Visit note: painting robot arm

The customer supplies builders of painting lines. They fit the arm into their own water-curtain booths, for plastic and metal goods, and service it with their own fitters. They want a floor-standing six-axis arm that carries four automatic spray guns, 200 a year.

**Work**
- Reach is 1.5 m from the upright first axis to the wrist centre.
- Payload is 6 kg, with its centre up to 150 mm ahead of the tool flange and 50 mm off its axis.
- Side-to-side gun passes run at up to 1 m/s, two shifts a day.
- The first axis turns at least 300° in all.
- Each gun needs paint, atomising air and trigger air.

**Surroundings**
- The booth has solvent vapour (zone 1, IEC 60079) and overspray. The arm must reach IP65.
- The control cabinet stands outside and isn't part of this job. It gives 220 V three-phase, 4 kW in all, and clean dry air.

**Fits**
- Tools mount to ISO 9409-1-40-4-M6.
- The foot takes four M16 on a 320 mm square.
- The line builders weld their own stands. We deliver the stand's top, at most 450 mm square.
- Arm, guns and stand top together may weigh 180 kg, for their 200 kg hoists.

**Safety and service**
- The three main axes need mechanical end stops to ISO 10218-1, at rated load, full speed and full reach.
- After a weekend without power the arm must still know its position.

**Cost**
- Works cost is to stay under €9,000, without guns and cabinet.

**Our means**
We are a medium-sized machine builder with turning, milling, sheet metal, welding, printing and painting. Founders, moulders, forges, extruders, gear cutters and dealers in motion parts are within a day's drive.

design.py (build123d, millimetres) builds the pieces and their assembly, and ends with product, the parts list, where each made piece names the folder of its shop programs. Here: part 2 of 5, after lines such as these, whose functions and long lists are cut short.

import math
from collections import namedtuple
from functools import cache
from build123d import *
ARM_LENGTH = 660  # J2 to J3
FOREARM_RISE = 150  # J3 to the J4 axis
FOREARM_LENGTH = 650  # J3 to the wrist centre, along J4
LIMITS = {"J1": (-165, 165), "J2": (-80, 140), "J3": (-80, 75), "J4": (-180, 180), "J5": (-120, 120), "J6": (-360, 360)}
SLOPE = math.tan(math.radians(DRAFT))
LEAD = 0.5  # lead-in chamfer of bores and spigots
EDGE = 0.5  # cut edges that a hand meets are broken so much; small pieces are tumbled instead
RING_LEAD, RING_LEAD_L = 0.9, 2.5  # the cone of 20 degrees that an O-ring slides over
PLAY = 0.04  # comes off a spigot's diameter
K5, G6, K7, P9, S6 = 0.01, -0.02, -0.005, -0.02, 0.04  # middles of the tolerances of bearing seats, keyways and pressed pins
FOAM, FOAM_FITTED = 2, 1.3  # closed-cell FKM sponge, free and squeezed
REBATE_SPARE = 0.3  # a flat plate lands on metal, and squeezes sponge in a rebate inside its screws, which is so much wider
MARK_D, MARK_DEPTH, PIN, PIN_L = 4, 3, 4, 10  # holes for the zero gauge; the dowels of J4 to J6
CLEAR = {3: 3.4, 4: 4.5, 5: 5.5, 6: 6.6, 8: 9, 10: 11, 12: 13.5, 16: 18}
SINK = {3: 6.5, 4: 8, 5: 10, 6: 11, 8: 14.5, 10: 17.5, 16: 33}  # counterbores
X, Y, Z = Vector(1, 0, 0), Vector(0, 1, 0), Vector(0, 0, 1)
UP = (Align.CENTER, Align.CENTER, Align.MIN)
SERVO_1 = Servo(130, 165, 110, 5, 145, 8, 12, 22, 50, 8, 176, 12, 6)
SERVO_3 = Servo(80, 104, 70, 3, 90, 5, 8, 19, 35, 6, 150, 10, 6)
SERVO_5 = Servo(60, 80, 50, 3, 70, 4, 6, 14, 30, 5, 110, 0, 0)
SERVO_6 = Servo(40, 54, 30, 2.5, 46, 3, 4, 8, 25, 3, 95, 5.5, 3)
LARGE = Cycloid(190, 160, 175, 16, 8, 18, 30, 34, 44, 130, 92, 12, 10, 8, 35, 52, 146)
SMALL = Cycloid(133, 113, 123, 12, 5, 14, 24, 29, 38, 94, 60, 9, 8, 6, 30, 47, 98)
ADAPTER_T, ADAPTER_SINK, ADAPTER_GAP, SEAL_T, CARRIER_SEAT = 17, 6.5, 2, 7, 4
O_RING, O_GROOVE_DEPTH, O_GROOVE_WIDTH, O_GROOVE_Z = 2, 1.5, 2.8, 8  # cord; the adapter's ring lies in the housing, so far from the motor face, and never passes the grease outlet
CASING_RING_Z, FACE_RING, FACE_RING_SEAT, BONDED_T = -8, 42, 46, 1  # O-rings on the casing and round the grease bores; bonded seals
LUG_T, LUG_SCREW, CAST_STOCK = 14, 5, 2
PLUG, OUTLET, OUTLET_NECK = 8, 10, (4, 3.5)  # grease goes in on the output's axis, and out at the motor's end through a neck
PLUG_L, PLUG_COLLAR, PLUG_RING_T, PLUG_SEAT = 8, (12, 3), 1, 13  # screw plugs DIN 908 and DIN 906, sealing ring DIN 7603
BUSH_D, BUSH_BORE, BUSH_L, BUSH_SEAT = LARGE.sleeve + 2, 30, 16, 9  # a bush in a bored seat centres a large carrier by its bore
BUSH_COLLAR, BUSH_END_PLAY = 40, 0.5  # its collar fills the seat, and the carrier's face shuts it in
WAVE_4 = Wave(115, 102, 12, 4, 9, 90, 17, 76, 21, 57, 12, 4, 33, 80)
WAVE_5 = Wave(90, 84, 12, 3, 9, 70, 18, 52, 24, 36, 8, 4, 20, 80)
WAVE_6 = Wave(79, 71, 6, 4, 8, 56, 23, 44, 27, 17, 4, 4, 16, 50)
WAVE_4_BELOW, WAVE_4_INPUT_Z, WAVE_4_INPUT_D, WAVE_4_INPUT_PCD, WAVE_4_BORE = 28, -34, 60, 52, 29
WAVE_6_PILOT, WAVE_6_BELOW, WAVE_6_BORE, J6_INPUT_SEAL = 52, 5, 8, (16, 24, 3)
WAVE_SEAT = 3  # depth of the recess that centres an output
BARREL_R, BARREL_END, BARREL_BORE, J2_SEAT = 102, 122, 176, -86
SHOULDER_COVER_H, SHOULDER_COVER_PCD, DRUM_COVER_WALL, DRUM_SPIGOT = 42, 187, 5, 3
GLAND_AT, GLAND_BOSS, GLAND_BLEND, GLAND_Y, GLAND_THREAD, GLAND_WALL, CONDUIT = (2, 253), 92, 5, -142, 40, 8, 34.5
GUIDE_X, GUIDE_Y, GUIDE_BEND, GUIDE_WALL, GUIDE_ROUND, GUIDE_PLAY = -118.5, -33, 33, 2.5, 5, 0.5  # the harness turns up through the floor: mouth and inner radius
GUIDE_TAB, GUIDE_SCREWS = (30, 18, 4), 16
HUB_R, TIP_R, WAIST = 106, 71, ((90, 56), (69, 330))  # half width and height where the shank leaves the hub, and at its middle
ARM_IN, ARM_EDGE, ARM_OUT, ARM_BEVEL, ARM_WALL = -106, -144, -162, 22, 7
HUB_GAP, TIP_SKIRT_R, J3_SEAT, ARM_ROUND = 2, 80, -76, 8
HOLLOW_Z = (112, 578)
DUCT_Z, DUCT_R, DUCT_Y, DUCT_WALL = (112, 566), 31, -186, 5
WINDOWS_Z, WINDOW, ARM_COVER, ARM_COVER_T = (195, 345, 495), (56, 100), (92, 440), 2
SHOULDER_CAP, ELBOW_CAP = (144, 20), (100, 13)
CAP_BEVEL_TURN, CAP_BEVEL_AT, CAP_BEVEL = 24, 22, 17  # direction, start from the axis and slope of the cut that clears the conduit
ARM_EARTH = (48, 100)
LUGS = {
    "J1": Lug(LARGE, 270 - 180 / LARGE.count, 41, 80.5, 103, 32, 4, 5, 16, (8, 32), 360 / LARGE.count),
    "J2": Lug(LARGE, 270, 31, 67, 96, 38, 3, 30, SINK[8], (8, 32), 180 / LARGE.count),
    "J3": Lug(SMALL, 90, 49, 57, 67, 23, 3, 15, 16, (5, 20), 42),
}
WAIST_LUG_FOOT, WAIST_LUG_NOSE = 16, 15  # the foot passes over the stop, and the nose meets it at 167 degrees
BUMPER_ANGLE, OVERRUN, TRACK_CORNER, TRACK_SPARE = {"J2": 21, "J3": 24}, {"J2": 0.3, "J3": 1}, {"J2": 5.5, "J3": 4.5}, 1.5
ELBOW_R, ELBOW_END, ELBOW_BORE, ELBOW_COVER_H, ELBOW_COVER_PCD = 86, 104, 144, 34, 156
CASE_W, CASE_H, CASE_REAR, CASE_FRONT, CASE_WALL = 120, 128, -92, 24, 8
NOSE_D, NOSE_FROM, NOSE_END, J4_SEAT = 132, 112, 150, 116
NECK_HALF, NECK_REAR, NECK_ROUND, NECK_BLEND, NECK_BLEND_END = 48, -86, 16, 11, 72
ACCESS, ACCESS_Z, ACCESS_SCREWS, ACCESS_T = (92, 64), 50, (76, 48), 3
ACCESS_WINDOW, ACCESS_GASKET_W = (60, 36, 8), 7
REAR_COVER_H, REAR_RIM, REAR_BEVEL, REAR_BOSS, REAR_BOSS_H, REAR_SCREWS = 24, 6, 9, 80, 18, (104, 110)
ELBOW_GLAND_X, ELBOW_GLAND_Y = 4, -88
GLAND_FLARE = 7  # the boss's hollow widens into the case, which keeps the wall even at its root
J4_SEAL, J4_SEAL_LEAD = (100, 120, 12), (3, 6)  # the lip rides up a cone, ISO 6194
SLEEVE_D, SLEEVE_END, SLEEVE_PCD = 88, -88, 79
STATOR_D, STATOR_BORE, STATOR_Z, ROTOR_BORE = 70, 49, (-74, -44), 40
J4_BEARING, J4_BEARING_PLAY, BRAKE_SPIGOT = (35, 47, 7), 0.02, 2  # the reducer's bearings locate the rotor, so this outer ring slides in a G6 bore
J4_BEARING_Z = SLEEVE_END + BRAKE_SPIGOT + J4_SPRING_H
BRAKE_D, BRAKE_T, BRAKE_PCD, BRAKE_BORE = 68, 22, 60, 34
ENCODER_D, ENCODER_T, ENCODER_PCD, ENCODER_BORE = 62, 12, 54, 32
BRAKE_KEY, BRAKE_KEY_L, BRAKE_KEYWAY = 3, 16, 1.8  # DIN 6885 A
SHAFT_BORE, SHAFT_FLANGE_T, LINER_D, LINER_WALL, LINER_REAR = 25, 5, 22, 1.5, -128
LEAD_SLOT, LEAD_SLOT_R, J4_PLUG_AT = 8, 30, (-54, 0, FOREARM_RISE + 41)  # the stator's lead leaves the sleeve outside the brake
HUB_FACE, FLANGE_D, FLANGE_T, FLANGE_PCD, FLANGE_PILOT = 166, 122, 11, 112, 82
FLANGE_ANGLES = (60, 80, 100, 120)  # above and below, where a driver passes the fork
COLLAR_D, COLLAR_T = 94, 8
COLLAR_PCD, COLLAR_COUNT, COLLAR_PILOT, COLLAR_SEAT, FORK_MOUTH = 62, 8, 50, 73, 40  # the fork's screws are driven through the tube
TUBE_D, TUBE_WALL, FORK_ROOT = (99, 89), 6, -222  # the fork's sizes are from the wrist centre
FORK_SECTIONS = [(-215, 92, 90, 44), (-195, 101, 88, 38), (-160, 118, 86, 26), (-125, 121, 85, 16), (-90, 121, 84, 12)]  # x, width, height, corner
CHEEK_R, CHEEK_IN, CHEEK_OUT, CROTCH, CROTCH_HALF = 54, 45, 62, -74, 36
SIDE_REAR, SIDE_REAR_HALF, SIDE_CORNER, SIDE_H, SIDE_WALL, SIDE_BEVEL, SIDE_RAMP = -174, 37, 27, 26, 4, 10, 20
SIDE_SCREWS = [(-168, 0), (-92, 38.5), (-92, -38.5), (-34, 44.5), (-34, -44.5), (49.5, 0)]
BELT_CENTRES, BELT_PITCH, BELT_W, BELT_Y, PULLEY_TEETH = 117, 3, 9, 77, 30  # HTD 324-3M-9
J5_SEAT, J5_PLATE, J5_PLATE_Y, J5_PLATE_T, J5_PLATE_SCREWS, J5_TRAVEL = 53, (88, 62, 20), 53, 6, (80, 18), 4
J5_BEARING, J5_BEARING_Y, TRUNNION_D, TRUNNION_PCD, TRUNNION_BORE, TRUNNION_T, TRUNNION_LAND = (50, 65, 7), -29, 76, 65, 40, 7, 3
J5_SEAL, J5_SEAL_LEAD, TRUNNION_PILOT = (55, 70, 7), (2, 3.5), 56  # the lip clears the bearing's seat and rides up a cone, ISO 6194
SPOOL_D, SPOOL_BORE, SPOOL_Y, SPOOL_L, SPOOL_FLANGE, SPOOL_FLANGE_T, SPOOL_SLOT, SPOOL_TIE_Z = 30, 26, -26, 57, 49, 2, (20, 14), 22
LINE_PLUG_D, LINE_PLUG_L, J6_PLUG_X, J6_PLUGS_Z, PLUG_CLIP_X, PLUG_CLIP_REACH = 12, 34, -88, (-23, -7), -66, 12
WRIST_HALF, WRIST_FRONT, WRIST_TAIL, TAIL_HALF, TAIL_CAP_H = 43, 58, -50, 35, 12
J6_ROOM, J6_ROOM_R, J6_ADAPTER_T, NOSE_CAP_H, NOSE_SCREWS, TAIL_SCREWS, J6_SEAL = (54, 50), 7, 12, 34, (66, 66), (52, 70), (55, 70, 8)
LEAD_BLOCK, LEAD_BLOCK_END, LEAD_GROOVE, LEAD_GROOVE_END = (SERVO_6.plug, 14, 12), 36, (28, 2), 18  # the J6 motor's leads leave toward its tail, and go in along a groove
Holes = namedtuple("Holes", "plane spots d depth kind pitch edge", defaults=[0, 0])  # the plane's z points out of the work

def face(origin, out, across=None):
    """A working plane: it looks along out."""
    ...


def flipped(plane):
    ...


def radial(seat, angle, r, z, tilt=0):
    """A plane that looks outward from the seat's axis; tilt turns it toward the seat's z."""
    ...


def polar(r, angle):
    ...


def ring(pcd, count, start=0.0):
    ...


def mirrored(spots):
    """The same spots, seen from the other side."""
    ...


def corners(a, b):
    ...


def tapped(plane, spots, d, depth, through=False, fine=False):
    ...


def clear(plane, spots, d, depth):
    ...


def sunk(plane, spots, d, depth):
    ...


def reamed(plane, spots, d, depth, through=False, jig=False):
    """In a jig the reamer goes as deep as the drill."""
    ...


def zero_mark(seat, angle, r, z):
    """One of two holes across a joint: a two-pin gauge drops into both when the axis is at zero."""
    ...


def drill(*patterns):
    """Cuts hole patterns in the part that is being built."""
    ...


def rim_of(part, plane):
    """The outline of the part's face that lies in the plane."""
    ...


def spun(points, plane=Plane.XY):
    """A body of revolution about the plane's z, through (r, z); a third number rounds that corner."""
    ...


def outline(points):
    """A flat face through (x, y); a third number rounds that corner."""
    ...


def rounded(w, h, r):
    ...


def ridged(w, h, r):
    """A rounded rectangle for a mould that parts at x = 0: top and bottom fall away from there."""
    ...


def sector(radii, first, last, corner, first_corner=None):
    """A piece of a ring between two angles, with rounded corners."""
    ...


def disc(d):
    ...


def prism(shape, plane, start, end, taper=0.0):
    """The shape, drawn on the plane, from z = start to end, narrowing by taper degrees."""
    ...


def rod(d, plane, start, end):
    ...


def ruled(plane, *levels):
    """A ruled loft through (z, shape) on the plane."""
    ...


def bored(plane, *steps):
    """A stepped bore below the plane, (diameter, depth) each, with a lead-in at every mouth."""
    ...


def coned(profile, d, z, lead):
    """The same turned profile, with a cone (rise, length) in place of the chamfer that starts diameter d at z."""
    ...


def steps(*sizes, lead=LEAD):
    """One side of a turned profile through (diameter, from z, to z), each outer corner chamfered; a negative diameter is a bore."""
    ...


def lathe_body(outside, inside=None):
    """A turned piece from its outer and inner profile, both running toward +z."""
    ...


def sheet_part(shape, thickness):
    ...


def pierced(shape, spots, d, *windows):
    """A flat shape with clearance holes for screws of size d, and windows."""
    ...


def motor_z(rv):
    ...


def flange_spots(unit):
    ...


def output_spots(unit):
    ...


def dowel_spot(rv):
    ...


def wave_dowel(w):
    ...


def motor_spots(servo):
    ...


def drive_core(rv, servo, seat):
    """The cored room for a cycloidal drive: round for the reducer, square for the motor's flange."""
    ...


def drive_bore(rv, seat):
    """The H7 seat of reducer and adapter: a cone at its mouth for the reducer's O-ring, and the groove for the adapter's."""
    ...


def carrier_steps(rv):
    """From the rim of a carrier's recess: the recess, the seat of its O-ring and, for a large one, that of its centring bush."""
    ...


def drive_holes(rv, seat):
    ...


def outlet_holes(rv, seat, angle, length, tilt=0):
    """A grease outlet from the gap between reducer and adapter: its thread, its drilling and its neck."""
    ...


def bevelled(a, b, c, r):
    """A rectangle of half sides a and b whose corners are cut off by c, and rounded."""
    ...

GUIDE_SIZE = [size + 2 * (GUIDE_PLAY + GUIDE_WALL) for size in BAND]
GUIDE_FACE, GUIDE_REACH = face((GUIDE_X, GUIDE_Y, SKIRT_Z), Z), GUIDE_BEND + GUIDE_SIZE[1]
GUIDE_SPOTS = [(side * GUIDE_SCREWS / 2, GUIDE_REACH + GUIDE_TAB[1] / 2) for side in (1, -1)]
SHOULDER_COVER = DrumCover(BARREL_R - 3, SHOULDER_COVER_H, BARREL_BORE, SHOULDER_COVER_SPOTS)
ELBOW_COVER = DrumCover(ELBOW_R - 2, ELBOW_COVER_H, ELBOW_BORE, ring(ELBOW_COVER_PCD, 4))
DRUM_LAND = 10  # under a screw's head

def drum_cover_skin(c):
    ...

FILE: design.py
def drum_cover_room(c):
    r = c.bore / 2 - DRUM_COVER_WALL
    return spun([(0, -DRUM_SPIGOT), (r, -DRUM_SPIGOT), (r - 1.5, c.height - DRUM_COVER_WALL - 1, 6), (0, c.height - DRUM_COVER_WALL - 1)])


def drum_cover_holes(c):
    return [clear(Plane.XY.offset(DRUM_LAND), c.spots, 5, DRUM_LAND), Holes(Plane.XY.offset(c.height), c.spots, 12, c.height - DRUM_LAND, "mill")]


def make_drum_cover(c):
    with BuildPart() as cover:
        add(drum_cover_skin(c))
        add(lathe_body(steps((c.bore - 0.2, -DRUM_SPIGOT, 1))))
        add(drum_cover_room(c), mode=Mode.SUBTRACT)
        drill(*drum_cover_holes(c))
    return cover.part


def make_shoulder_motor_cover():
    return make_drum_cover(SHOULDER_COVER)


def make_elbow_motor_cover():
    return make_drum_cover(ELBOW_COVER)


def drum_gasket_outline(c):
    return pierced(disc(2 * c.r), c.spots, 5, disc(c.bore + 0.5))


# ================================================================ lower arm: origin on J2, z toward J3
ARM_PLAN = face((0, 0, 0), -Y)
HUB_SEAT, TIP_SEAT = face((0, J2_SEAT, 0), -Y), face((0, J3_SEAT, ARM_LENGTH), -Y)
ARM_ENDS = ((LARGE, HUB_SEAT, "J2"), (SMALL, TIP_SEAT, "J3"))
ARM_COVER_FACE, ARM_COVER_TOP = face((0, ARM_IN, WINDOWS_Z[1]), Y), Plane.XY.offset(ARM_COVER_T)
ARM_COVER_SPOTS = [(side * (ARM_COVER[0] / 2 - 7), k * (ARM_COVER[1] / 2 - 12) / 2) for side in (1, -1) for k in range(-2, 3)]
ARM_EARTH_FACE = face((ARM_EARTH[0], ARM_OUT, ARM_EARTH[1]), -Y, -X)


def lug_radii(joint, spare=0.0):
    return LUGS[joint].inner - spare, LUGS[joint].reach + spare


def track_depths(joint):
    """From the reducer's seat: a bumper's top, clear of the casing or of the flange's screws, and the floor, clear of the lug."""
    lug, rv = LUGS[joint], LUGS[joint].rv
    return rv.top + 1 if lug.inner < rv.pilot / 2 else rv.flange + rv.screw + 2, rv.flange + lug.height + 1


def bumper_angles(joint):
    """Where the lug's ends arrive, seen from the arm, just beyond each limit."""
    lug, way = LUGS[joint], 1 if joint == "J2" else -1
    return sorted(lug.at + way * (limit + side * (lug.half + OVERRUN[joint])) for limit, side in zip(LIMITS[joint], (-1, 1)))


def track(joint):
    """The lug's way in the hub: a bumper lies against each flat end, and the casting takes the blow."""
    first, last = bumper_angles(joint)
    return sector(lug_radii(joint, TRACK_SPARE), first - BUMPER_ANGLE[joint], last + BUMPER_ANGLE[joint], TRACK_CORNER[joint])


def bumper_outline(joint):
    """About the reducer's axis; the lug meets its -y end."""
    inner, outer = lug_radii(joint)
    return sector((inner, outer + 1), -BUMPER_ANGLE[joint] / 2, BUMPER_ANGLE[joint] / 2, TRACK_CORNER[joint], LEAD)


def bumper_places(joint):
    """The first is turned over."""
    (first, last), (top, floor), half = bumper_angles(joint), track_depths(joint), BUMPER_ANGLE[joint] / 2
    return [Rot(0, 0, first - half) * Pos(0, 0, floor) * Rot(180, 0, 0), Rot(0, 0, last + half) * Pos(0, 0, top)]


def make_bumper(joint):
    top, floor = track_depths(joint)
    return sheet_part(bumper_outline(joint), floor - top)


def make_shoulder_bumper():
    return make_bumper("J2")


def make_elbow_bumper():
    return make_bumper("J3")


def hub_holes(rv, seat, skirt_r):
    wall = -ARM_OUT + seat.origin.Y - rv.out
    return [clear(seat.offset(rv.out + wall), output_spots(rv), rv.out_screw, wall), zero_mark(seat, 0, skirt_r, 8)]


ARM_DOWELS = [reamed(flipped(seat.offset(rv.out)), mirrored(dowel_spot(rv)), rv.dowel, 11) for rv, seat, _ in ARM_ENDS]
ARM_HOLES = [
    *hub_holes(LARGE, HUB_SEAT, HUB_R - 2),
    *hub_holes(SMALL, TIP_SEAT, TIP_SKIRT_R - 1),
    tapped(ARM_COVER_FACE, ARM_COVER_SPOTS, 4, ARM_WALL, through=True),
    tapped(ARM_EARTH_FACE, [(0, 0)], 5, 8),
]
CAP_PILOT, CAP_PILOT_H = 30, 5  # centres each cap in the hub's grease bore


def arm_outline(inset):
    (root, rise), (waist, middle) = WAIST
    r, tip = HUB_R - inset, TIP_R - inset
    leave = polar(r, math.degrees(math.atan2(rise, root)) - 12)
    side = lambda s: Edge.make_spline([(s * leave[0], leave[1]), (s * (root - inset - 5), rise + 70), (s * (waist - inset + 2), middle), (s * (waist - inset), middle + 170), (s * tip, ARM_LENGTH)], [(-s * 0.34, 0.94), (0, 1)])
    return Face(Wire([Edge.make_three_point_arc((-leave[0], leave[1]), (0, -r), leave), side(1), Edge.make_three_point_arc((tip, ARM_LENGTH), (0, ARM_LENGTH + tip), (-tip, ARM_LENGTH)), side(-1)]))


def duct_section(r, foot):
    """A round-topped tunnel on the arm's outer face, seen along the arm."""
    with BuildSketch() as section:
        with BuildLine():
            Polyline((-r, DUCT_Y), (-r - 1, foot), (r + 1, foot), (r, DUCT_Y))
            ThreePointArc((r, DUCT_Y), (0, DUCT_Y - r + 0.5), (-r, DUCT_Y))
        make_face()
    return section.sketch


@cache
def arm_skin():
    with BuildPart() as skin:
        add(ruled(ARM_PLAN, (-ARM_IN, arm_outline(0)), (-ARM_EDGE, arm_outline(1)), (-ARM_OUT, arm_outline(ARM_BEVEL))))
        fillet([e for e in skin.edges() if e.bounding_box().max.Y < ARM_EDGE + 0.1 and e.bounding_box().size.Y < 0.1], ARM_ROUND)
        add(prism(duct_section(DUCT_R, ARM_OUT + 2), Plane.XY, *DUCT_Z))
        fillet(skin.edges(Select.NEW), 4)
        add(spun([(0, -14), (ELBOW_CAP[0] / 2 + 5, -14), (ELBOW_CAP[0] / 2 + 1, 0), (0, 0)], face((0, ARM_OUT, ARM_LENGTH), -Y)))
        add(spun([(0, HUB_GAP), (HUB_R - 2, HUB_GAP), (HUB_R - 1, J2_SEAT - ARM_IN), (HUB_R - 4, J2_SEAT - ARM_IN + 3), (0, J2_SEAT - ARM_IN + 3)], HUB_SEAT))
        add(spun([(0, HUB_GAP), (TIP_SKIRT_R - 1, HUB_GAP), (TIP_SKIRT_R, J3_SEAT - ARM_IN), (TIP_SKIRT_R - 1, J3_SEAT - ARM_IN + 5), (TIP_R - 5, J3_SEAT - ARM_IN + 14), (0, J3_SEAT - ARM_IN + 14)], TIP_SEAT))
    return skin.part


@cache
def arm_room():
    """The hollow shank with its three core windows, and the conduit's tunnel."""
    with BuildPart() as room:
        add(ruled(ARM_PLAN, (ARM_WALL - ARM_IN, arm_outline(ARM_WALL + 1)), (-ARM_EDGE - 3, arm_outline(ARM_WALL + 2)), (-ARM_OUT - ARM_WALL, arm_outline(ARM_BEVEL + 3))))
        add(prism(rounded(300, HOLLOW_Z[1] - HOLLOW_Z[0], 1), face((0, 0, sum(HOLLOW_Z) / 2), -Y), 0, 300), mode=Mode.INTERSECT)
        add(prism(duct_section(DUCT_R - DUCT_WALL, ARM_OUT), Plane.XY, DUCT_Z[0] - 6, DUCT_Z[1] + 6))
        for z in WINDOWS_Z:
            add(prism(rounded(*WINDOW, 20), face((0, ARM_IN, z), -Y), 0, ARM_WALL + 1))
        add(prism(rounded(40, 80, 15), face((0, ARM_OUT, WINDOWS_Z[1]), Y), -1, ARM_WALL + 1))
    return room.part


def hub_steps(rv, seat):
    """The recess for a reducer, from the skirt's edge: over its flange screws, over its casing, and for its carrier."""
    rim = rv.out - CARRIER_SEAT
    sizes = (rv.od + 6, rv.flange + rv.screw + 2), (rv.pilot + 2, rim), *((d, rim + depth) for d, depth in carrier_steps(rv))
    return flipped(seat.offset(HUB_GAP)), *((d, depth - HUB_GAP) for d, depth in sizes)


def grease_steps(rv, seat):
    """From the seat of the cap: an O-ring's recess, and the bore that centres the cap."""
    return face((0, ARM_OUT, seat.origin.Z), -Y), (FACE_RING_SEAT, O_GROOVE_DEPTH), (CAP_PILOT, seat.origin.Y - ARM_OUT - rv.out + 1)


@cache
def make_lower_arm():
    with BuildPart() as arm:
        add(arm_skin())
        add(arm_room(), mode=Mode.SUBTRACT)
        for rv, seat, joint in ARM_ENDS:
            add(bored(*hub_steps(rv, seat)), mode=Mode.SUBTRACT)
            add(bored(*grease_steps(rv, seat)), mode=Mode.SUBTRACT)
            add(prism(track(joint), seat, rv.flange, track_depths(joint)[1]), mode=Mode.SUBTRACT)
            chamfer(rim_of(arm.part, seat.offset(HUB_GAP)), EDGE)
        drill(*ARM_DOWELS, *ARM_HOLES)
    return arm.part


def arm_cover_outline():
    return pierced(rounded(*ARM_COVER, 14), ARM_COVER_SPOTS, 4)


CAP_FLOOR, PLUG_SINK = 4, PLUG_COLLAR[1] + PLUG_RING_T  # under the heads of the carrier screws; the grease plug lies flush


def cap_profile(d, height):
    return [(CAP_PILOT / 2 - 0.1 - LEAD, -CAP_PILOT_H), (CAP_PILOT / 2 - 0.1, LEAD - CAP_PILOT_H), (CAP_PILOT / 2 - 0.1, 0), (d / 2, 0), (d / 2, height - 4), (d / 2 - 4, height)]


def cap_holes(rv, height):
    top = Plane.XY.offset(height)
    return [
        clear(top, output_spots(rv), rv.out_screw, height), sunk(top, output_spots(rv), rv.out_screw, height - CAP_FLOOR),
        Holes(top, [(0, 0)], PLUG_SEAT, PLUG_SINK, "flat"), tapped(top, [(0, 0)], PLUG, height + CAP_PILOT_H, through=True, fine=True),
    ]


CAP_BEVEL_FACE = Plane(Rot(0, 0, CAP_BEVEL_TURN) * Pos(CAP_BEVEL_AT, 0, SHOULDER_CAP[1]) * Rot(0, CAP_BEVEL, 0))


def make_shoulder_cap():
    with BuildPart() as cap:
        add(lathe_body(cap_profile(*SHOULDER_CAP)))
        split(bisect_by=CAP_BEVEL_FACE, keep=Keep.BOTTOM)
        drill(*cap_holes(LARGE, SHOULDER_CAP[1]))
    return cap.part


def make_elbow_cap():
    with BuildPart() as cap:
        add(lathe_body(cap_profile(*ELBOW_CAP)))
        drill(*cap_holes(SMALL, ELBOW_CAP[1]))
    return cap.part


# ================================================================ elbow housing: origin on J3, x along the forearm
J3_FACE = face((0, J3_SEAT, 0), -Y)
J4_AXIS = face((0, 0, FOREARM_RISE), X)
J4_FACE = J4_AXIS.offset(J4_SEAT)
ELBOW_END_FACE = face((0, ELBOW_END, 0), Y)
REAR_FACE = face((CASE_REAR, 0, FOREARM_RISE), -X)
ACCESS_FACE = face((NECK_REAR, 0, ACCESS_Z), -X)
ELBOW_GLAND_FACE = face((ELBOW_GLAND_X, ELBOW_GLAND_Y, FOREARM_RISE + 6), -Y)
NOSE_STEPS = (J4_SEAL[1], J4_SEAL[2] + 1), (WAVE_4.od + 2, NOSE_END - J4_SEAT), (WAVE_4.body, NOSE_END - J4_SEAT + 18)
J3_OUTLET = outlet_holes(SMALL, J3_FACE, -45, 29)
ELBOW_HOLES = [
    *drive_holes(SMALL, J3_FACE),
    tapped(ELBOW_END_FACE, ELBOW_COVER.spots, 5, 12),
    tapped(J4_FACE, flange_spots(WAVE_4), WAVE_4.screw, 11),
    tapped(REAR_FACE, corners(*REAR_SCREWS), 5, 12),
    tapped(ACCESS_FACE, corners(*ACCESS_SCREWS), 4, 8.5),
    zero_mark(J3_FACE, 0, TIP_SKIRT_R + 2, -6),
    zero_mark(J4_FACE, 0, NOSE_D / 2, NOSE_END - J4_SEAT - 6),
    *J3_OUTLET,
]


def neck_outline(inset):
    """The web between drum and case, seen along J3."""
    return outline([(NECK_REAR + inset, 12), (-40, -20), (66 - inset, -48 + inset), (NOSE_FROM - 2 - inset, FOREARM_RISE - 50), (NOSE_FROM + 4 - inset, FOREARM_RISE - 30), (NECK_REAR + inset, FOREARM_RISE - 30)])


def case_mouth():
    """The opening under the rear cover, round its four screws."""
    return bevelled(CASE_W / 2 - CASE_WALL, CASE_H / 2 - CASE_WALL - 1, 13, 6)


def access_window(grow=0.0):
    w, h, r = ACCESS_WINDOW
    return rounded(w + 2 * grow, h + 2 * grow, r + grow)


def neck_blend(way):
    """The cove between the drum and one flank of the neck."""
    r, end = ELBOW_R - SLOPE * NECK_HALF - 0.4, NECK_HALF + NECK_BLEND + 1
    with BuildPart() as cove:
        add(spun([(0, NECK_HALF - 3), (r + NECK_BLEND + 1, NECK_HALF - 3), (r + NECK_BLEND + 1, NECK_HALF - 0.2), (r, NECK_HALF - 0.2, NECK_BLEND), (r - 0.3, end), (0, end)], face((0, 0, 0), Y * way)))
        with Locations((NECK_REAR + 1.5, 0, 0)):
            Box(NECK_BLEND_END - NECK_REAR, 4 * NECK_HALF, FOREARM_RISE, align=(Align.MIN, Align.CENTER, Align.MIN), mode=Mode.INTERSECT)
    return cove.part


@cache
def elbow_skin():
    side = face((0, 0, 0), -Y)
    with BuildPart() as skin:
        add(spun([(0, -ELBOW_END), (ELBOW_R - SLOPE * ELBOW_END, -ELBOW_END), (ELBOW_R, 0), (ELBOW_R + SLOPE * J3_SEAT, -J3_SEAT - 14), (TIP_SKIRT_R, -J3_SEAT), (0, -J3_SEAT)], side))
        add(ruled(J4_AXIS, (CASE_REAR, ridged(CASE_W, CASE_H, 8)), (CASE_FRONT, ridged(CASE_W, CASE_H, 8)), (NOSE_FROM + 2, ridged(CASE_W + 2, CASE_H - 4, 56))))
        add(spun([(0, NOSE_FROM - 22), (NOSE_D / 2 - 7, NOSE_FROM - 22), (NOSE_D / 2, NOSE_FROM), (NOSE_D / 2, NOSE_END), (0, NOSE_END)], J4_AXIS))
        neck = ruled(side, (-NECK_HALF, neck_outline(1)), (0, neck_outline(0)), (NECK_HALF, neck_outline(1)))
        add(neck.fillet(NECK_ROUND, [e for e in neck.edges() if abs(e.center().Y) > NECK_HALF - 1 and e.center().X > 60 and e.center().Z < FOREARM_RISE - 60]))
        add([neck_blend(1), neck_blend(-1)])
        add(prism(rounded(ACCESS[0], ACCESS[1] + 4, 2), ACCESS_FACE, -12, 0))
        rise = -ELBOW_GLAND_Y - CASE_W / 2
        add(spun([(0, -rise - 14), (GLAND_BOSS / 2 + 6, -rise - 14), (GLAND_BOSS / 2 + 5, -rise - 0.3), (GLAND_BOSS / 2, -rise, GLAND_BLEND), (GLAND_BOSS / 2 - 1, 0, 3), (0, 0)], ELBOW_GLAND_FACE))
    return skin.part


@cache
def elbow_room():
    """The cored inside: drum, neck and case in one."""
    side, inner = face((0, 0, 0), -Y), (CASE_W - 2 * CASE_WALL, CASE_H - 2 * CASE_WALL)
    with BuildPart() as room:
        add(prism(neck_outline(CASE_WALL + 4), side, CASE_WALL - NECK_HALF, NECK_HALF - CASE_WALL))
        fillet([e for e in room.edges() if abs(e.center().Y) > 1 and e.center().X > 50 and e.center().Z < FOREARM_RISE - 60], NECK_ROUND - CASE_WALL)
        add(rod(2 * ELBOW_R - 16, J3_FACE, 0, motor_z(SMALL) - LUG_T), mode=Mode.SUBTRACT)
        add(rod(NOSE_D - 6, J4_AXIS, J4_SEAT - 18, NOSE_END), mode=Mode.SUBTRACT)
        add(rod(ELBOW_BORE - 4, side, -ELBOW_END, -J3_SEAT + motor_z(SMALL) - LUG_T))
        add(drive_core(SMALL, SERVO_3, J3_FACE))
        add(ruled(J4_AXIS, (CASE_REAR + 16, rounded(*inner, 8)), (CASE_FRONT, rounded(*inner, 8)), (J4_SEAT - 18, rounded(inner[0], inner[1] - 4, 45))))
        add(prism(case_mouth(), REAR_FACE, 0, -17))
        add(spun([(0, J4_SEAT - 19), (WAVE_4.body / 2 - 3, J4_SEAT - 19), (WAVE_4.body / 2 - 3, J4_SEAT + 3), (WAVE_4.od / 2 - 2, J4_SEAT + 3), (WAVE_4.od / 2 - 2, NOSE_END), (0, NOSE_END)], J4_AXIS))
        add(prism(access_window(), ACCESS_FACE, 0, -20))
        r, root = GLAND_BOSS / 2 - 9, ELBOW_GLAND_Y + CASE_W / 2
        add(spun([(0, -GLAND_WALL), (r, -GLAND_WALL), (r, root), (r + GLAND_FLARE, root - GLAND_FLARE), (r + GLAND_FLARE, -45), (0, -45)], ELBOW_GLAND_FACE))
        add(rod(GLAND_THREAD - 6, ELBOW_GLAND_FACE, 0, -GLAND_WALL - 1))
    return room.part


@cache
def make_elbow_housing():
    with BuildPart() as housing:
        add(elbow_skin())
        add(elbow_room(), mode=Mode.SUBTRACT)
        add(drive_bore(SMALL, J3_FACE), mode=Mode.SUBTRACT)
        add(prism(access_window(ACCESS_GASKET_W + REBATE_SPARE), ACCESS_FACE, 0, -FOAM_FITTED), mode=Mode.SUBTRACT)
        add(bored(ELBOW_END_FACE, (ELBOW_BORE, DRUM_SPIGOT + 3)), mode=Mode.SUBTRACT)
        add(bored(J4_AXIS.offset(NOSE_END), *NOSE_STEPS), mode=Mode.SUBTRACT)
        add(bored(ELBOW_GLAND_FACE, (GLAND_THREAD + 0.5, GLAND_WALL + 1)), mode=Mode.SUBTRACT)
        chamfer([edge for cut in (J3_FACE, J4_AXIS.offset(NOSE_END)) for edge in rim_of(housing.part, cut)], EDGE)
        drill(*ELBOW_HOLES)
    return housing.part


REAR_LAND = 9
REAR_COVER_HOLES = [clear(Plane.XY.offset(REAR_LAND), corners(*REAR_SCREWS), 5, REAR_LAND), Holes(Plane.XY.offset(REAR_COVER_H), corners(*REAR_SCREWS), 12, REAR_COVER_H - REAR_LAND, "mill")]


@cache
def rear_cover_skin():
    top = REAR_COVER_H + REAR_BOSS_H
    with BuildPart() as skin:
        levels = (0, 0), (REAR_RIM, 0.4), (REAR_COVER_H, 2 * REAR_BEVEL)  # height, and what the sides lose
        add(ruled(Plane.XY, *((z, rounded(CASE_W - less, CASE_H - 1 - less, 8)) for z, less in levels)))
        fillet(skin.edges().group_by(Axis.Z)[-1], 3)
        add(spun([(0, 1), (REAR_BOSS / 2 + 8, 1), (REAR_BOSS / 2 + 8, REAR_COVER_H), (REAR_BOSS / 2 + 1, REAR_COVER_H, 6), (REAR_BOSS / 2, top, 5), (0, top)]))
    return skin.part


@cache
def rear_cover_room():
    deep = REAR_COVER_H - DRUM_COVER_WALL - 1
    with BuildPart() as room:
        add(prism(case_mouth(), Plane.XY, 0, deep, 10))
        fillet(room.edges().group_by(Axis.Z)[-1], 2)
        add(spun([(0, 1), (REAR_BOSS / 2 - 4, 1), (REAR_BOSS / 2 - 6, deep + REAR_BOSS_H, 4), (0, deep + REAR_BOSS_H)]))
    return room.part


def make_rear_cover():
    with BuildPart() as cover:
        add(rear_cover_skin())
        add(rear_cover_room(), mode=Mode.SUBTRACT)
        drill(*REAR_COVER_HOLES)
    return cover.part


def rear_gasket_outline():
    return pierced(rounded(CASE_W, CASE_H - 2, 8), corners(*REAR_SCREWS), 5, case_mouth())


def access_plate_outline():
    return pierced(rounded(*ACCESS, 3), corners(*ACCESS_SCREWS), 4)


def access_gasket_outline():
    return pierced(access_window(ACCESS_GASKET_W), [], 4, access_window())


# ================================================================ forearm: z along J4, from its root
FOREARM_L = FOREARM_LENGTH + FORK_ROOT - HUB_FACE
FLANGE_SPOTS, FLANGE_DOWEL = [polar(FLANGE_PCD / 2, side * angle) for side in (1, -1) for angle in FLANGE_ANGLES], [(1 - FLANGE_PCD / 2, 0)]
COLLAR_SPOTS, COLLAR_DOWEL = ring(COLLAR_PCD, COLLAR_COUNT, 180 / COLLAR_COUNT), [(0, COLLAR_PCD / 2)]
NECK = 0.8  # the tube is turned so much larger behind each flange
FOREARM_ROOT, FOREARM_TIP = flipped(Plane.XY), Plane.XY.offset(FOREARM_L)

FOREARM_HOLES = [
    clear(FOREARM_TIP, COLLAR_SPOTS, 5, COLLAR_T),
    reamed(FOREARM_TIP, COLLAR_DOWEL, PIN, COLLAR_T, through=True),
    clear(FOREARM_ROOT, FLANGE_SPOTS, 5, FLANGE_T),
    reamed(FOREARM_ROOT, FLANGE_DOWEL, PIN, PIN_L / 2 + 1),
]


def forearm_profile():
    (a, b), tip = (d / 2 for d in TUBE_D), FOREARM_L - COLLAR_T
    flange = [(FLANGE_D / 2 - 1, 0), (FLANGE_D / 2, 1), (FLANGE_D / 2, FLANGE_T - EDGE), (FLANGE_D / 2 - EDGE, FLANGE_T)]
    collar = [(COLLAR_D / 2 - EDGE, tip), (COLLAR_D / 2, tip + EDGE), (COLLAR_D / 2, FOREARM_L - 1), (COLLAR_D / 2 - 1, FOREARM_L)]
    return [*flange, (a + NECK, FLANGE_T), (a + NECK, FLANGE_T + 4), (a, FLANGE_T + 7), (b, tip - 7), (b + NECK, tip - 4), (b + NECK, tip), *collar]


def forearm_room():
    (a, b), root, tip = (d / 2 - TUBE_WALL for d in TUBE_D), FLANGE_PILOT / 2 - 3, COLLAR_PILOT / 2 - 3
    collar = FOREARM_L - COLLAR_T - CAST_STOCK
    return spun([(0, 0), (root, 0), (root, FLANGE_T), (a, FLANGE_T + 20, 20), (b, collar, 2), (tip, collar), (tip, FOREARM_L), (0, FOREARM_L)])


def make_forearm():
    with BuildPart() as tube:
        add(lathe_body(forearm_profile()))
        add(forearm_room(), mode=Mode.SUBTRACT)
        add([bored(FOREARM_ROOT, (FLANGE_PILOT, WAVE_SEAT + 2)), bored(FOREARM_TIP, (COLLAR_PILOT, COLLAR_T))], mode=Mode.SUBTRACT)
        add(rod(COLLAR_SEAT, FOREARM_TIP, -COLLAR_T, -COLLAR_T - CAST_STOCK - 1), mode=Mode.SUBTRACT)  # seat of the screws' heads
        drill(*FOREARM_HOLES)
    return tube.part


# ================================================================ wrist fork: origin at the wrist centre, x along J4
FORK_FACE = face((FORK_ROOT, 0, 0), -X)
LEFT_LAND, RIGHT_LAND = face((0, CHEEK_OUT, 0), Y), face((0, -CHEEK_OUT, 0), -Y)
J5_FACE = face((0, J5_SEAT, 0), -Y)
J5_MOTOR_FACE = face((-BELT_CENTRES, J5_PLATE_Y, 0), Y)
MOTOR_BAY = (SERVO_5.frame + J5_TRAVEL + 5, SERVO_5.frame + 4, 5)
PLUG_CLIPS = [(PLUG_CLIP_X, z + side * PLUG_CLIP_REACH) for z, side in zip(J6_PLUGS_Z, (-1, 1))]
J5_TURN = 180 / WAVE_5.count  # keeps the reducer's screws clear of the cover's
FORK_HOLES = [
    tapped(FORK_FACE, COLLAR_SPOTS, 5, 14),
    reamed(FORK_FACE, COLLAR_DOWEL, PIN, PIN_L / 2),
    tapped(LEFT_LAND, SIDE_SCREWS, 4, 9),
    tapped(RIGHT_LAND, SIDE_SCREWS + PLUG_CLIPS, 4, 9),
    tapped(flipped(J5_FACE), ring(WAVE_5.pcd, WAVE_5.count, J5_TURN), WAVE_5.screw, J5_SEAT - CHEEK_IN, through=True),
    tapped(J5_MOTOR_FACE, corners(*J5_PLATE_SCREWS), 4, 9),
    tapped(RIGHT_LAND, ring(TRUNNION_PCD, 4, 45), 4, 9),
    zero_mark(J5_FACE, 90, CHEEK_R, 0),
]


def cheek_outline(inset=0.0, short=0.0):
    """A cheek or its cover, seen along J5."""
    r, half, rear = CHEEK_R - inset, SIDE_REAR_HALF - inset, SIDE_REAR + inset + short
    with BuildSketch() as sketch:
        with BuildLine():
            Polyline((0, r), (rear, half), (rear, -half), (0, -r))
            ThreePointArc((0, -r), (r, 0), (0, r))
        make_face()
        fillet(sketch.vertices().group_by(Axis.X)[0], SIDE_CORNER - inset)
    return sketch.sketch


def fork_loft(sections):
    along = face((0, 0, 0), X)
    return Solid.make_loft([rounded(*size).face().outer_wire().moved(along.offset(x).location) for x, *size in sections])


def fork_gap(z):
    """The room between the cheeks at height z: it opens with the draft, and the crotch is bevelled to let the wrist bend."""
    half, rear = CHEEK_IN + SLOPE * abs(z), CROTCH - SLOPE * abs(z) - 0.6 * max(abs(z) - CROTCH_HALF, 0)
    return outline([(rear, half, 11), (rear, -half, 11), (CHEEK_R + 20, -half), (CHEEK_R + 20, half)])


@cache
def fork_skin():
    with BuildPart() as skin:
        add(prism(cheek_outline(), LEFT_LAND, 0, -2 * CHEEK_OUT))
        add(fork_loft(FORK_SECTIONS))
        add(spun([(0, 0), (COLLAR_D / 2, 0), (COLLAR_D / 2, -COLLAR_T - 6), (COLLAR_D / 2 - 10, -COLLAR_T - 16), (0, -COLLAR_T - 16)], FORK_FACE))
        add(ruled(Plane.XY, *((z, fork_gap(z)) for z in (-60, -CROTCH_HALF, 0, CROTCH_HALF, 60))), mode=Mode.SUBTRACT)
    return skin.part


def cable_slot():
    return Pos(-BELT_CENTRES - 33, 0) * rounded(23, 42, 6)


@cache
def fork_room():
    """The J5 motor's bay, right across, and the cable way to it."""
    with BuildPart() as room:
        add(prism(rounded(*MOTOR_BAY), J5_MOTOR_FACE, CHEEK_OUT - J5_PLATE_Y, -J5_PLATE_Y - CHEEK_OUT))
        add(prism(cable_slot(), RIGHT_LAND, 0, -34))
        add(prism(outline([(-186, -26), (-160, -52), (-150, -52), (-150, -26)]), Plane.XY, -19, 19))  # eases the cables into the slot
        add(fork_loft([(FORK_ROOT + 18, 46, 46, 22), (-188, 72, 70, 30), (-160, 78, 72, 20), (-125, 78, 71, 12), (CROTCH - 9, 78, 70, 10)]))
        add(rod(FORK_MOUTH, FORK_FACE, WAVE_SEAT, -19))
    return room.part


def plate_pocket():
    return rounded(J5_PLATE[0] + J5_TRAVEL + 0.4, J5_PLATE[1] + 4, J5_PLATE[2])


FORK_LEFT_STEPS = (WAVE_5.od + 0.6, CHEEK_OUT - J5_SEAT), (WAVE_5.body, CHEEK_OUT - CHEEK_IN)


@cache
def make_wrist_fork():
    with BuildPart() as fork:
        add(fork_skin())
        add(lathe_body(steps((COLLAR_PILOT - PLAY, -1, WAVE_SEAT))).moved(FORK_FACE.location))
        add(fork_room(), mode=Mode.SUBTRACT)
        add(prism(plate_pocket(), J5_MOTOR_FACE, 0, CHEEK_OUT - J5_PLATE_Y), mode=Mode.SUBTRACT)
        add([bored(LEFT_LAND, *FORK_LEFT_STEPS), bored(RIGHT_LAND, (TRUNNION_PILOT, CHEEK_OUT - CHEEK_IN))], mode=Mode.SUBTRACT)
        drill(*FORK_HOLES)
    return fork.part


SIDE_LAND = 8
SIDE_COVER_HOLES = [clear(Plane.XY.offset(SIDE_LAND), SIDE_SCREWS, 4, SIDE_LAND), Holes(Plane.XY.offset(SIDE_H), SIDE_SCREWS, 10, SIDE_H - SIDE_LAND, "mill")]


@cache
def side_cover_skin():
    return ruled(Plane.XY, (0, cheek_outline()), (SIDE_H - SIDE_BEVEL, cheek_outline(0.6, 3)), (SIDE_H, cheek_outline(SIDE_BEVEL, SIDE_RAMP)))


@cache
def side_cover_room():
    deep = SIDE_H - SIDE_WALL
    with BuildPart() as room:
        add(ruled(Plane.XY, (0, cheek_outline(SIDE_WALL + 1)), (deep - 8, cheek_outline(SIDE_WALL + 1.6, 4)), (deep, cheek_outline(SIDE_BEVEL + 3, SIDE_RAMP))))
        with Locations(*SIDE_SCREWS):
            Cone(7.5, 8.5, SIDE_H, align=UP, mode=Mode.SUBTRACT)
    return room.part


def make_side_cover():
    with BuildPart() as cover:
        add(side_cover_skin())
        add(side_cover_room(), mode=Mode.SUBTRACT)
        drill(*SIDE_COVER_HOLES)
    return cover.part


def side_gasket_outline():
    with BuildSketch() as window:
        add(cheek_outline(SIDE_WALL + 2))
        with Locations(*SIDE_SCREWS):
            Circle(4.2, mode=Mode.SUBTRACT)
    return pierced(cheek_outline(), SIDE_SCREWS, 4, window.sketch)


# ================================================================ turned pieces of the drives
def adapter_profiles(rv, servo):
    """z = 0 is the motor's face."""
    seal = servo.boss + 0.5
    rim = coned(steps((rv.pilot - PLAY, 0, ADAPTER_T)), rv.pilot - PLAY, 0, (RING_LEAD, RING_LEAD_L))
    return rim, steps((-servo.pilot, 0, seal), (-rv.seal, seal, seal + SEAL_T), (-rv.sleeve - 6, seal + SEAL_T, ADAPTER_T))


def adapter_holes(rv, servo):
    """The motor's threads are blind, and the heads on the grease side sit on bonded seals."""
    top = Plane.XY.offset(ADAPTER_T)
    return [clear(top, ring(rv.lug_pcd, 4), LUG_SCREW, ADAPTER_T), Holes(top, ring(rv.lug_pcd, 4), 9.5, ADAPTER_SINK, "flat"), tapped(flipped(Plane.XY), motor_spots(servo), servo.screw, 10)]


def make_adapter(rv, servo):
    return turned(adapter_profiles(rv, servo), *adapter_holes(rv, servo))


def make_large_motor_adapter():  # of steel, since the motor's screws grip one diameter of thread
    return make_adapter(LARGE, SERVO_1)


def make_small_motor_adapter():
    return make_adapter(SMALL, SERVO_3)


def turned(profiles, *holes):
    with BuildPart() as piece:
        add(lathe_body(*profiles))
        if holes:
            drill(*holes)
    return piece.part


BUSH_STEP = BUSH_L - BUSH_SEAT + BUSH_END_PLAY
BUSH_PROFILES = steps((BUSH_D + G6, 0, BUSH_STEP), (BUSH_COLLAR + G6, BUSH_STEP, BUSH_L)), steps((-BUSH_BORE, 0, BUSH_L))


def make_centring_bush():
    return turned(BUSH_PROFILES)


def make_guide_tube():
    """A quarter bend that leads the harness up through the turret's floor; origin over its lower mouth, on the skirt's underside."""
    (w, h), (tab_w, tab_l, tab_t) = GUIDE_SIZE, GUIDE_TAB
    bend = Axis((0, 0, GUIDE_BEND), X)
    with BuildPart() as guide:
        add(prism(Pos(0, GUIDE_REACH) * rounded(tab_w, 2 * tab_l, 6), Plane.XY, -tab_t, 0))
        for wall, mode in ((0, Mode.ADD), (GUIDE_WALL, Mode.SUBTRACT)):
            with BuildSketch(Plane.XZ):
                with Locations((0, -h / 2)):
                    RectangleRounded(w - 2 * wall, h - 2 * wall, GUIDE_ROUND - wall)
            revolve(axis=bend, revolution_arc=90, mode=mode)
        mouths = guide.faces().sort_by(Axis.Y)[0], guide.faces().sort_by(Axis.Z)[-1]
        fillet([edge for mouth in mouths for edge in mouth.inner_wires()[0].edges()], 1.5)
        drill(clear(Plane.XY, GUIDE_SPOTS, 5, tab_t))
    return guide.part


def lug_spots(joint, others=False):
    """The flange screws that hold the lug, or the others; the lug's middle lies on x."""
    lug = LUGS[joint]
    spots = ring(lug.rv.pcd, lug.rv.count, (1 - lug.screws) * 180 / lug.rv.count)
    return spots[lug.screws :] if others else spots[: lug.screws]


def lug_outline(joint):
    return sector(lug_radii(joint), -LUGS[joint].half, LUGS[joint].half, 1)


def lug_dowels(joint, turn=0.0):
    lug = LUGS[joint]
    return [polar(lug.rv.pcd / 2, turn + side * lug.dowel_at) for side in (-1, 1)]


def lug_holes(joint):
    lug, top = LUGS[joint], Plane.XY.offset(LUGS[joint].height)
    return [
        clear(Plane.XY.offset(lug.seat), lug_spots(joint), lug.rv.screw, lug.seat), Holes(top, lug_spots(joint), lug.pocket, lug.height - lug.seat, "flat" if lug.pocket in SINK.values() else "mill"),
        reamed(top, lug_dowels(joint), lug.dowel[0], lug.height, through=True),
    ]


def lug_relief(rv):
    """Diameter and height of the casing's room, under a lug that reaches in over it."""
    return rv.pilot + 1, rv.top + 1 - rv.flange


def make_lug(joint):
    """Origin on the reducer's axis, on its flange."""
    d, height = lug_relief(LUGS[joint].rv)
    with BuildPart() as lug:
        with BuildSketch():
            add(lug_outline(joint))
        extrude(amount=LUGS[joint].height)
        Cylinder(d / 2, height, align=UP, mode=Mode.SUBTRACT)
        drill(*lug_holes(joint))
    return lug.part


def make_waist_lug():
    with BuildPart() as lug:
        add(make_lug("J1"))
        for side, align in ((1, Align.MIN), (-1, Align.MAX)):
            with Locations((0, side * WAIST_LUG_NOSE / 2, WAIST_LUG_FOOT)):
                Box(LUGS["J1"].reach + 1, LARGE.od, LUGS["J1"].height, align=(Align.MIN, align, Align.MIN), mode=Mode.SUBTRACT)
    return lug.part


def make_shoulder_lug():
    return make_lug("J2")


def make_elbow_lug():
    return make_lug("J3")


SLEEVE_FRONT, SLEEVE_REAR = Plane.XY.offset(-WAVE_4_BELOW), flipped(Plane.XY.offset(SLEEVE_END))
BEARING_TOP = J4_BEARING_Z + J4_BEARING[2]
SLEEVE_PROFILES = steps((SLEEVE_D, SLEEVE_END, -WAVE_4_BELOW)), steps((-J4_BEARING[1] - J4_BEARING_PLAY, SLEEVE_END, STATOR_Z[0]), (-STATOR_D - PLAY, STATOR_Z[0], -WAVE_4_BELOW))
SLEEVE_SPOTS, BRAKE_SPOTS, ENCODER_SPOTS, INPUT_SPOTS = ring(SLEEVE_PCD, 4, 45), ring(BRAKE_PCD, 3), ring(ENCODER_PCD, 3, 60), ring(WAVE_4_INPUT_PCD, 6)
SLEEVE_HOLES = [clear(SLEEVE_REAR, SLEEVE_SPOTS, 5, -WAVE_4_BELOW - SLEEVE_END), tapped(SLEEVE_REAR, BRAKE_SPOTS, 3, 9)]
LEAD_SLOT_FLOOR = Plane.XY.offset(STATOR_Z[0] + 1)


def make_j4_motor_sleeve():
    with BuildPart() as sleeve:
        add(turned(SLEEVE_PROFILES, *SLEEVE_HOLES))
        with BuildSketch(LEAD_SLOT_FLOOR):
            with Locations((0, SLEEVE_D / 2)):
                SlotCenterToCenter(SLEEVE_D - 2 * LEAD_SLOT_R, LEAD_SLOT, rotation=90)
        extrude(amount=SLEEVE_END - LEAD_SLOT_FLOOR.origin.Z, mode=Mode.SUBTRACT)
    return sleeve.part


BRAKE_REAR = SLEEVE_END - BRAKE_T
ENCODER_REAR, SHAFT_FLANGE, ROTOR_Z = BRAKE_REAR - ENCODER_T, WAVE_4_INPUT_Z - SHAFT_FLANGE_T, (STATOR_Z[0] + 3, STATOR_Z[1] - 3)
SHAFT_PROFILES = (
    steps((ENCODER_BORE, ENCODER_REAR - 2, BRAKE_REAR), (BRAKE_BORE - PLAY, BRAKE_REAR, J4_BEARING_Z), (J4_BEARING[0] + K5, J4_BEARING_Z, BEARING_TOP), (ROTOR_BORE - PLAY, BEARING_TOP, ROTOR_Z[1]), (ROTOR_BORE + 4, ROTOR_Z[1], SHAFT_FLANGE), (WAVE_4_INPUT_D, SHAFT_FLANGE, WAVE_4_INPUT_Z), (WAVE_4_BORE - PLAY, WAVE_4_INPUT_Z, WAVE_4_INPUT_Z + 3)),
    steps((-SHAFT_BORE, ENCODER_REAR - 2, WAVE_4_INPUT_Z + 3)),
)
SHAFT_HOLES = [clear(Plane.XY.offset(WAVE_4_INPUT_Z), INPUT_SPOTS, 3, SHAFT_FLANGE_T)]


KEY_SEAT = Plane(((BRAKE_BORE - PLAY) / 2 - BRAKE_KEYWAY, 0, (BRAKE_REAR + J4_BEARING_Z) / 2), x_dir=Z, z_dir=X)


def brake_key():
    with BuildPart() as key:
        with BuildSketch():
            SlotOverall(BRAKE_KEY_L, BRAKE_KEY)
        extrude(amount=BRAKE_KEY)
    return key.part


def brake_keyway():
    with BuildSketch() as sketch:
        SlotOverall(BRAKE_KEY_L + 0.2, BRAKE_KEY + P9)
    return sketch.sketch


def make_j4_rotor_shaft():
    with BuildPart() as shaft:
        add(turned(SHAFT_PROFILES, *SHAFT_HOLES))
        add(prism(brake_keyway(), KEY_SEAT, 0, BRAKE_KEY), mode=Mode.SUBTRACT)
    return shaft.part


HUB_WEB, HUB_FRONT, HUB_BACK = WAVE_4.out + 10, HUB_FACE - J4_SEAT, NOSE_END - J4_SEAT + 1
HUB_START, HUB_END = WAVE_4.out - WAVE_SEAT, HUB_FRONT + WAVE_SEAT
HUB_PROFILES = (
    coned(steps((J4_SEAL[0], HUB_START, HUB_BACK), (FLANGE_D, HUB_BACK, HUB_FRONT), (FLANGE_PILOT - PLAY, HUB_FRONT, HUB_END)), J4_SEAL[0], HUB_START, J4_SEAL_LEAD),
    steps((-WAVE_4.output, HUB_START, WAVE_4.out), (-LINER_D - 0.1, WAVE_4.out, HUB_END)),
)
HUB_HOLES = [
    clear(flipped(Plane.XY.offset(WAVE_4.out)), output_spots(WAVE_4), 4, HUB_WEB - WAVE_4.out),
    reamed(flipped(Plane.XY.offset(WAVE_4.out)), mirrored(wave_dowel(WAVE_4)), PIN, PIN_L / 2 + 1),
    sunk(Plane.XY.offset(HUB_END), output_spots(WAVE_4), 4, HUB_END - HUB_WEB),
    tapped(Plane.XY.offset(HUB_FRONT), FLANGE_SPOTS, 5, 11),
    reamed(Plane.XY.offset(HUB_FRONT), FLANGE_DOWEL, PIN, PIN_L / 2),
    zero_mark(Plane.XY, 0, FLANGE_D / 2, HUB_BACK + 7),
]


def make_forearm_hub():
    return turned(HUB_PROFILES, *HUB_HOLES)


def make_cable_liner():
    with BuildPart() as liner:
        with BuildSketch(Plane.XY.offset(LINER_REAR)):
            Circle(LINER_D / 2)
            Circle(LINER_D / 2 - LINER_WALL, mode=Mode.SUBTRACT)
        extrude(amount=HUB_END - LINER_REAR)
    return liner.part


J5_PLATE_HOLES = [
    tapped(Plane.XY.offset(J5_PLATE_T), motor_spots(SERVO_5), SERVO_5.screw, J5_PLATE_T, through=True),
    Holes(Plane.XY.offset(J5_PLATE_T), [(10 - J5_PLATE[0] / 2, 0)], 4, J5_PLATE_T, "through"),  # a spring balance hooks in here, and pulls the belt taut with 60 N
]


def j5_plate_outline():
    with BuildSketch() as sketch:
        RectangleRounded(*J5_PLATE)
        Circle(SERVO_5.pilot / 2 + 0.1, mode=Mode.SUBTRACT)
        with Locations(*corners(J5_PLATE[0], J5_PLATE_SCREWS[1])):  # open slots, to tension the belt
            SlotCenterToCenter(J5_PLATE[0] - J5_PLATE_SCREWS[0] + J5_TRAVEL, CLEAR[4], mode=Mode.SUBTRACT)
    return sketch.sketch


def make_j5_motor_plate():
    with BuildPart() as plate:
        with BuildSketch():
            add(j5_plate_outline())
        extrude(amount=J5_PLATE_T)
        drill(*J5_PLATE_HOLES)
    return plate.part


TRUNNION_TIP, TRUNNION_ROOT = -CHEEK_OUT - J5_BEARING_Y, CHEEK_IN - CHEEK_OUT
TRUNNION_STEP = TRUNNION_TIP + J5_BEARING[2] + LEAD  # the inner ring has room to float
TRUNNION_STEPS = (J5_BEARING[0] + G6, TRUNNION_TIP, TRUNNION_STEP), (J5_SEAL[0], TRUNNION_STEP, TRUNNION_ROOT), (TRUNNION_PILOT - PLAY, TRUNNION_ROOT, 0), (TRUNNION_D, 0, TRUNNION_T)
TRUNNION_PROFILES = coned(steps(*TRUNNION_STEPS), J5_SEAL[0], TRUNNION_STEP, J5_SEAL_LEAD), steps((-TRUNNION_BORE, TRUNNION_TIP, TRUNNION_T))
TRUNNION_SPOTS, TRUNNION_TOP = ring(TRUNNION_PCD, 4, 45), Plane.XY.offset(TRUNNION_T)
TRUNNION_HOLES = [clear(TRUNNION_TOP, TRUNNION_SPOTS, 4, TRUNNION_T), sunk(TRUNNION_TOP, TRUNNION_SPOTS, 4, TRUNNION_T - TRUNNION_LAND)]


def make_trunnion():
    return turned(TRUNNION_PROFILES, *TRUNNION_HOLES)


SPOOL_PROFILES = steps((SPOOL_FLANGE - PLAY, 0, SPOOL_FLANGE_T), (SPOOL_D, SPOOL_FLANGE_T, SPOOL_L), lead=0.3), steps((-SPOOL_BORE, 0, SPOOL_L))
SPOOL_HOLES = [Holes(radial(Plane.XY, angle, SPOOL_D / 2, SPOOL_TIE_Z), [(0, 0)], 5, 4, "through") for angle in (210, 320)]  # for the tie


def make_cable_spool():
    with BuildPart() as spool:
        add(turned(SPOOL_PROFILES, *SPOOL_HOLES))
        with Locations((0, 0, SPOOL_L)):
            Box(SPOOL_SLOT[0], SPOOL_D, SPOOL_SLOT[1], align=(Align.CENTER, Align.MIN, Align.MAX), mode=Mode.SUBTRACT)
    return spool.part


# ================================================================ wrist: origin at its centre, z toward the tool
WRIST_LEFT, WRIST_RIGHT = face((0, WRIST_HALF, 0), Y), face((0, -WRIST_HALF, 0), -Y)
WRIST_NOSE, WRIST_END = Plane.XY.offset(WRIST_FRONT), flipped(Plane.XY.offset(WRIST_TAIL))
J5_OUT = J5_SEAT - WAVE_5.out
WRIST_LEFT_STEPS = (WAVE_5.body + 2, WRIST_HALF - J5_SEAT + WAVE_5.top + 1), (WAVE_5.output, WRIST_HALF - J5_OUT)
WRIST_RIGHT_STEPS = (  # for the seal, for the bearing, clear of its inner ring, for the spool, and through to the motor
    (J5_SEAL[1], J5_SEAL[2] - 0.3), (J5_BEARING[1] + K7, WRIST_HALF + J5_BEARING_Y), (J5_BEARING[1] - 5, WRIST_HALF + J5_BEARING_Y + 1),
    (SPOOL_FLANGE, WRIST_HALF + SPOOL_Y), (SPOOL_FLANGE - 4, WRIST_HALF + SPOOL_Y + 3),
)
WRIST_HOLES = [
    clear(face((0, J5_OUT, 0), Y), output_spots(WAVE_5), WAVE_5.out_screw, J5_OUT - J6_ROOM[1] / 2),
    reamed(face((0, J5_OUT, 0), Y), mirrored(wave_dowel(WAVE_5)), PIN, J5_OUT - J6_ROOM[1] / 2, through=True),
    tapped(WRIST_NOSE.offset(-J6_ADAPTER_T), flange_spots(WAVE_6), WAVE_6.screw, 11),
    tapped(WRIST_NOSE, corners(*NOSE_SCREWS), 4, 11),
    tapped(WRIST_END, corners(*TAIL_SCREWS), 4, 10),
    zero_mark(J5_FACE, 180, WRIST_HALF, J5_SEAT - J6_ROOM[1] / 2),
]
TAIL_FLANK = [(WRIST_HALF, WRIST_TAIL + 36), (TAIL_HALF, WRIST_TAIL)]


def wrist_outline():
    return rounded(2 * WRIST_HALF, 2 * WRIST_HALF, 12)


def lead_groove():
    return Pos(0, -LEAD_GROOVE[1] - J6_ROOM[1] / 4) * rounded(LEAD_GROOVE[0], J6_ROOM[1] / 2, J6_ROOM_R)


def make_wrist_body():
    with BuildPart() as body:
        add(prism(wrist_outline(), Plane.XY, WRIST_TAIL, WRIST_FRONT))
        with BuildSketch(Plane.XZ):  # the tail narrows
            Polygon(*TAIL_FLANK, (WRIST_HALF + 5, WRIST_TAIL), (WRIST_HALF + 5, TAIL_FLANK[0][1]), align=None)
            mirror(about=Plane.YZ)
        extrude(amount=WRIST_HALF, both=True, mode=Mode.SUBTRACT)
        add(prism(rounded(*J6_ROOM, J6_ROOM_R), Plane.XY, WRIST_TAIL, WRIST_FRONT), mode=Mode.SUBTRACT)
        add(prism(lead_groove(), Plane.XY, LEAD_GROOVE_END, WRIST_FRONT), mode=Mode.SUBTRACT)
        add([bored(WRIST_NOSE, (WAVE_6.od, J6_ADAPTER_T)), bored(WRIST_LEFT, *WRIST_LEFT_STEPS), bored(WRIST_RIGHT, *WRIST_RIGHT_STEPS)], mode=Mode.SUBTRACT)
        drill(*WRIST_HOLES)
    return body.part


TAIL_LAND, TAIL_BEVEL, TAIL_HOLLOW = 5, 5, (50, 50, 8)
TAIL_CAP_HOLES = [clear(Plane.XY.offset(TAIL_CAP_H), corners(*TAIL_SCREWS), 4, TAIL_CAP_H), Holes(Plane.XY.offset(TAIL_CAP_H), corners(*TAIL_SCREWS), SINK[4], TAIL_CAP_H - TAIL_LAND, "flat")]


def tail_outline():
    return rounded(2 * TAIL_HALF, 2 * WRIST_HALF, 10)


def make_wrist_tail_cap():
    with BuildPart() as cap:
        add(prism(tail_outline(), Plane.XY, 0, TAIL_CAP_H))
        chamfer(cap.edges().group_by(Axis.Z)[-1], TAIL_BEVEL)
        add(prism(rounded(*TAIL_HOLLOW[:2], 7), Plane.XY, 0, TAIL_HOLLOW[2]), mode=Mode.SUBTRACT)
        drill(*TAIL_CAP_HOLES)
    return cap.part


NOSE_LAND, NOSE_BEVEL = 27, 3
NOSE_TOP = Plane.XY.offset(NOSE_CAP_H)
NOSE_CAP_HOLES = [clear(NOSE_TOP, corners(*NOSE_SCREWS), 4, NOSE_CAP_H), sunk(NOSE_TOP, corners(*NOSE_SCREWS), 4, NOSE_CAP_H - NOSE_LAND), zero_mark(Plane.XY, 180, WRIST_HALF, NOSE_LAND - 3)]
NOSE_CAP_STEPS = (WAVE_6.od + 0.1, WAVE_6.flange + 6), (WAVE_6.body + 4, NOSE_CAP_H - J6_SEAL[2])


def make_wrist_nose_cap():
    with BuildPart() as cap:
        add(prism(wrist_outline(), Plane.XY, 0, NOSE_CAP_H))
        chamfer(cap.edges().group_by(Axis.Z)[-1], NOSE_BEVEL)
        add([bored(flipped(Plane.XY), *NOSE_CAP_STEPS), bored(NOSE_TOP, (J6_SEAL[1], J6_SEAL[2]))], mode=Mode.SUBTRACT)
        drill(*NOSE_CAP_HOLES)
    return cap.part


J6_WEB = J6_ADAPTER_T - WAVE_6_BELOW - 0.5
J6_SEAL_Z = J6_WEB - J6_INPUT_SEAL[2]
J6_ADAPTER_PROFILES = (
    steps((WAVE_6.od - PLAY, 0, J6_ADAPTER_T)),
    steps((-SERVO_6.pilot, 0, SERVO_6.boss + 0.2), (4 - J6_INPUT_SEAL[1], SERVO_6.boss + 0.2, J6_SEAL_Z), (-J6_INPUT_SEAL[1], J6_SEAL_Z, J6_WEB), (-WAVE_6_PILOT, J6_WEB, J6_ADAPTER_T), lead=0.3),
)
J6_ADAPTER_HOLES = [clear(flipped(Plane.XY), flange_spots(WAVE_6), WAVE_6.screw, J6_ADAPTER_T), tapped(flipped(Plane.XY), motor_spots(SERVO_6), SERVO_6.screw, J6_WEB, through=True)]


def make_j6_motor_adapter():
    return turned(J6_ADAPTER_PROFILES, *J6_ADAPTER_HOLES)
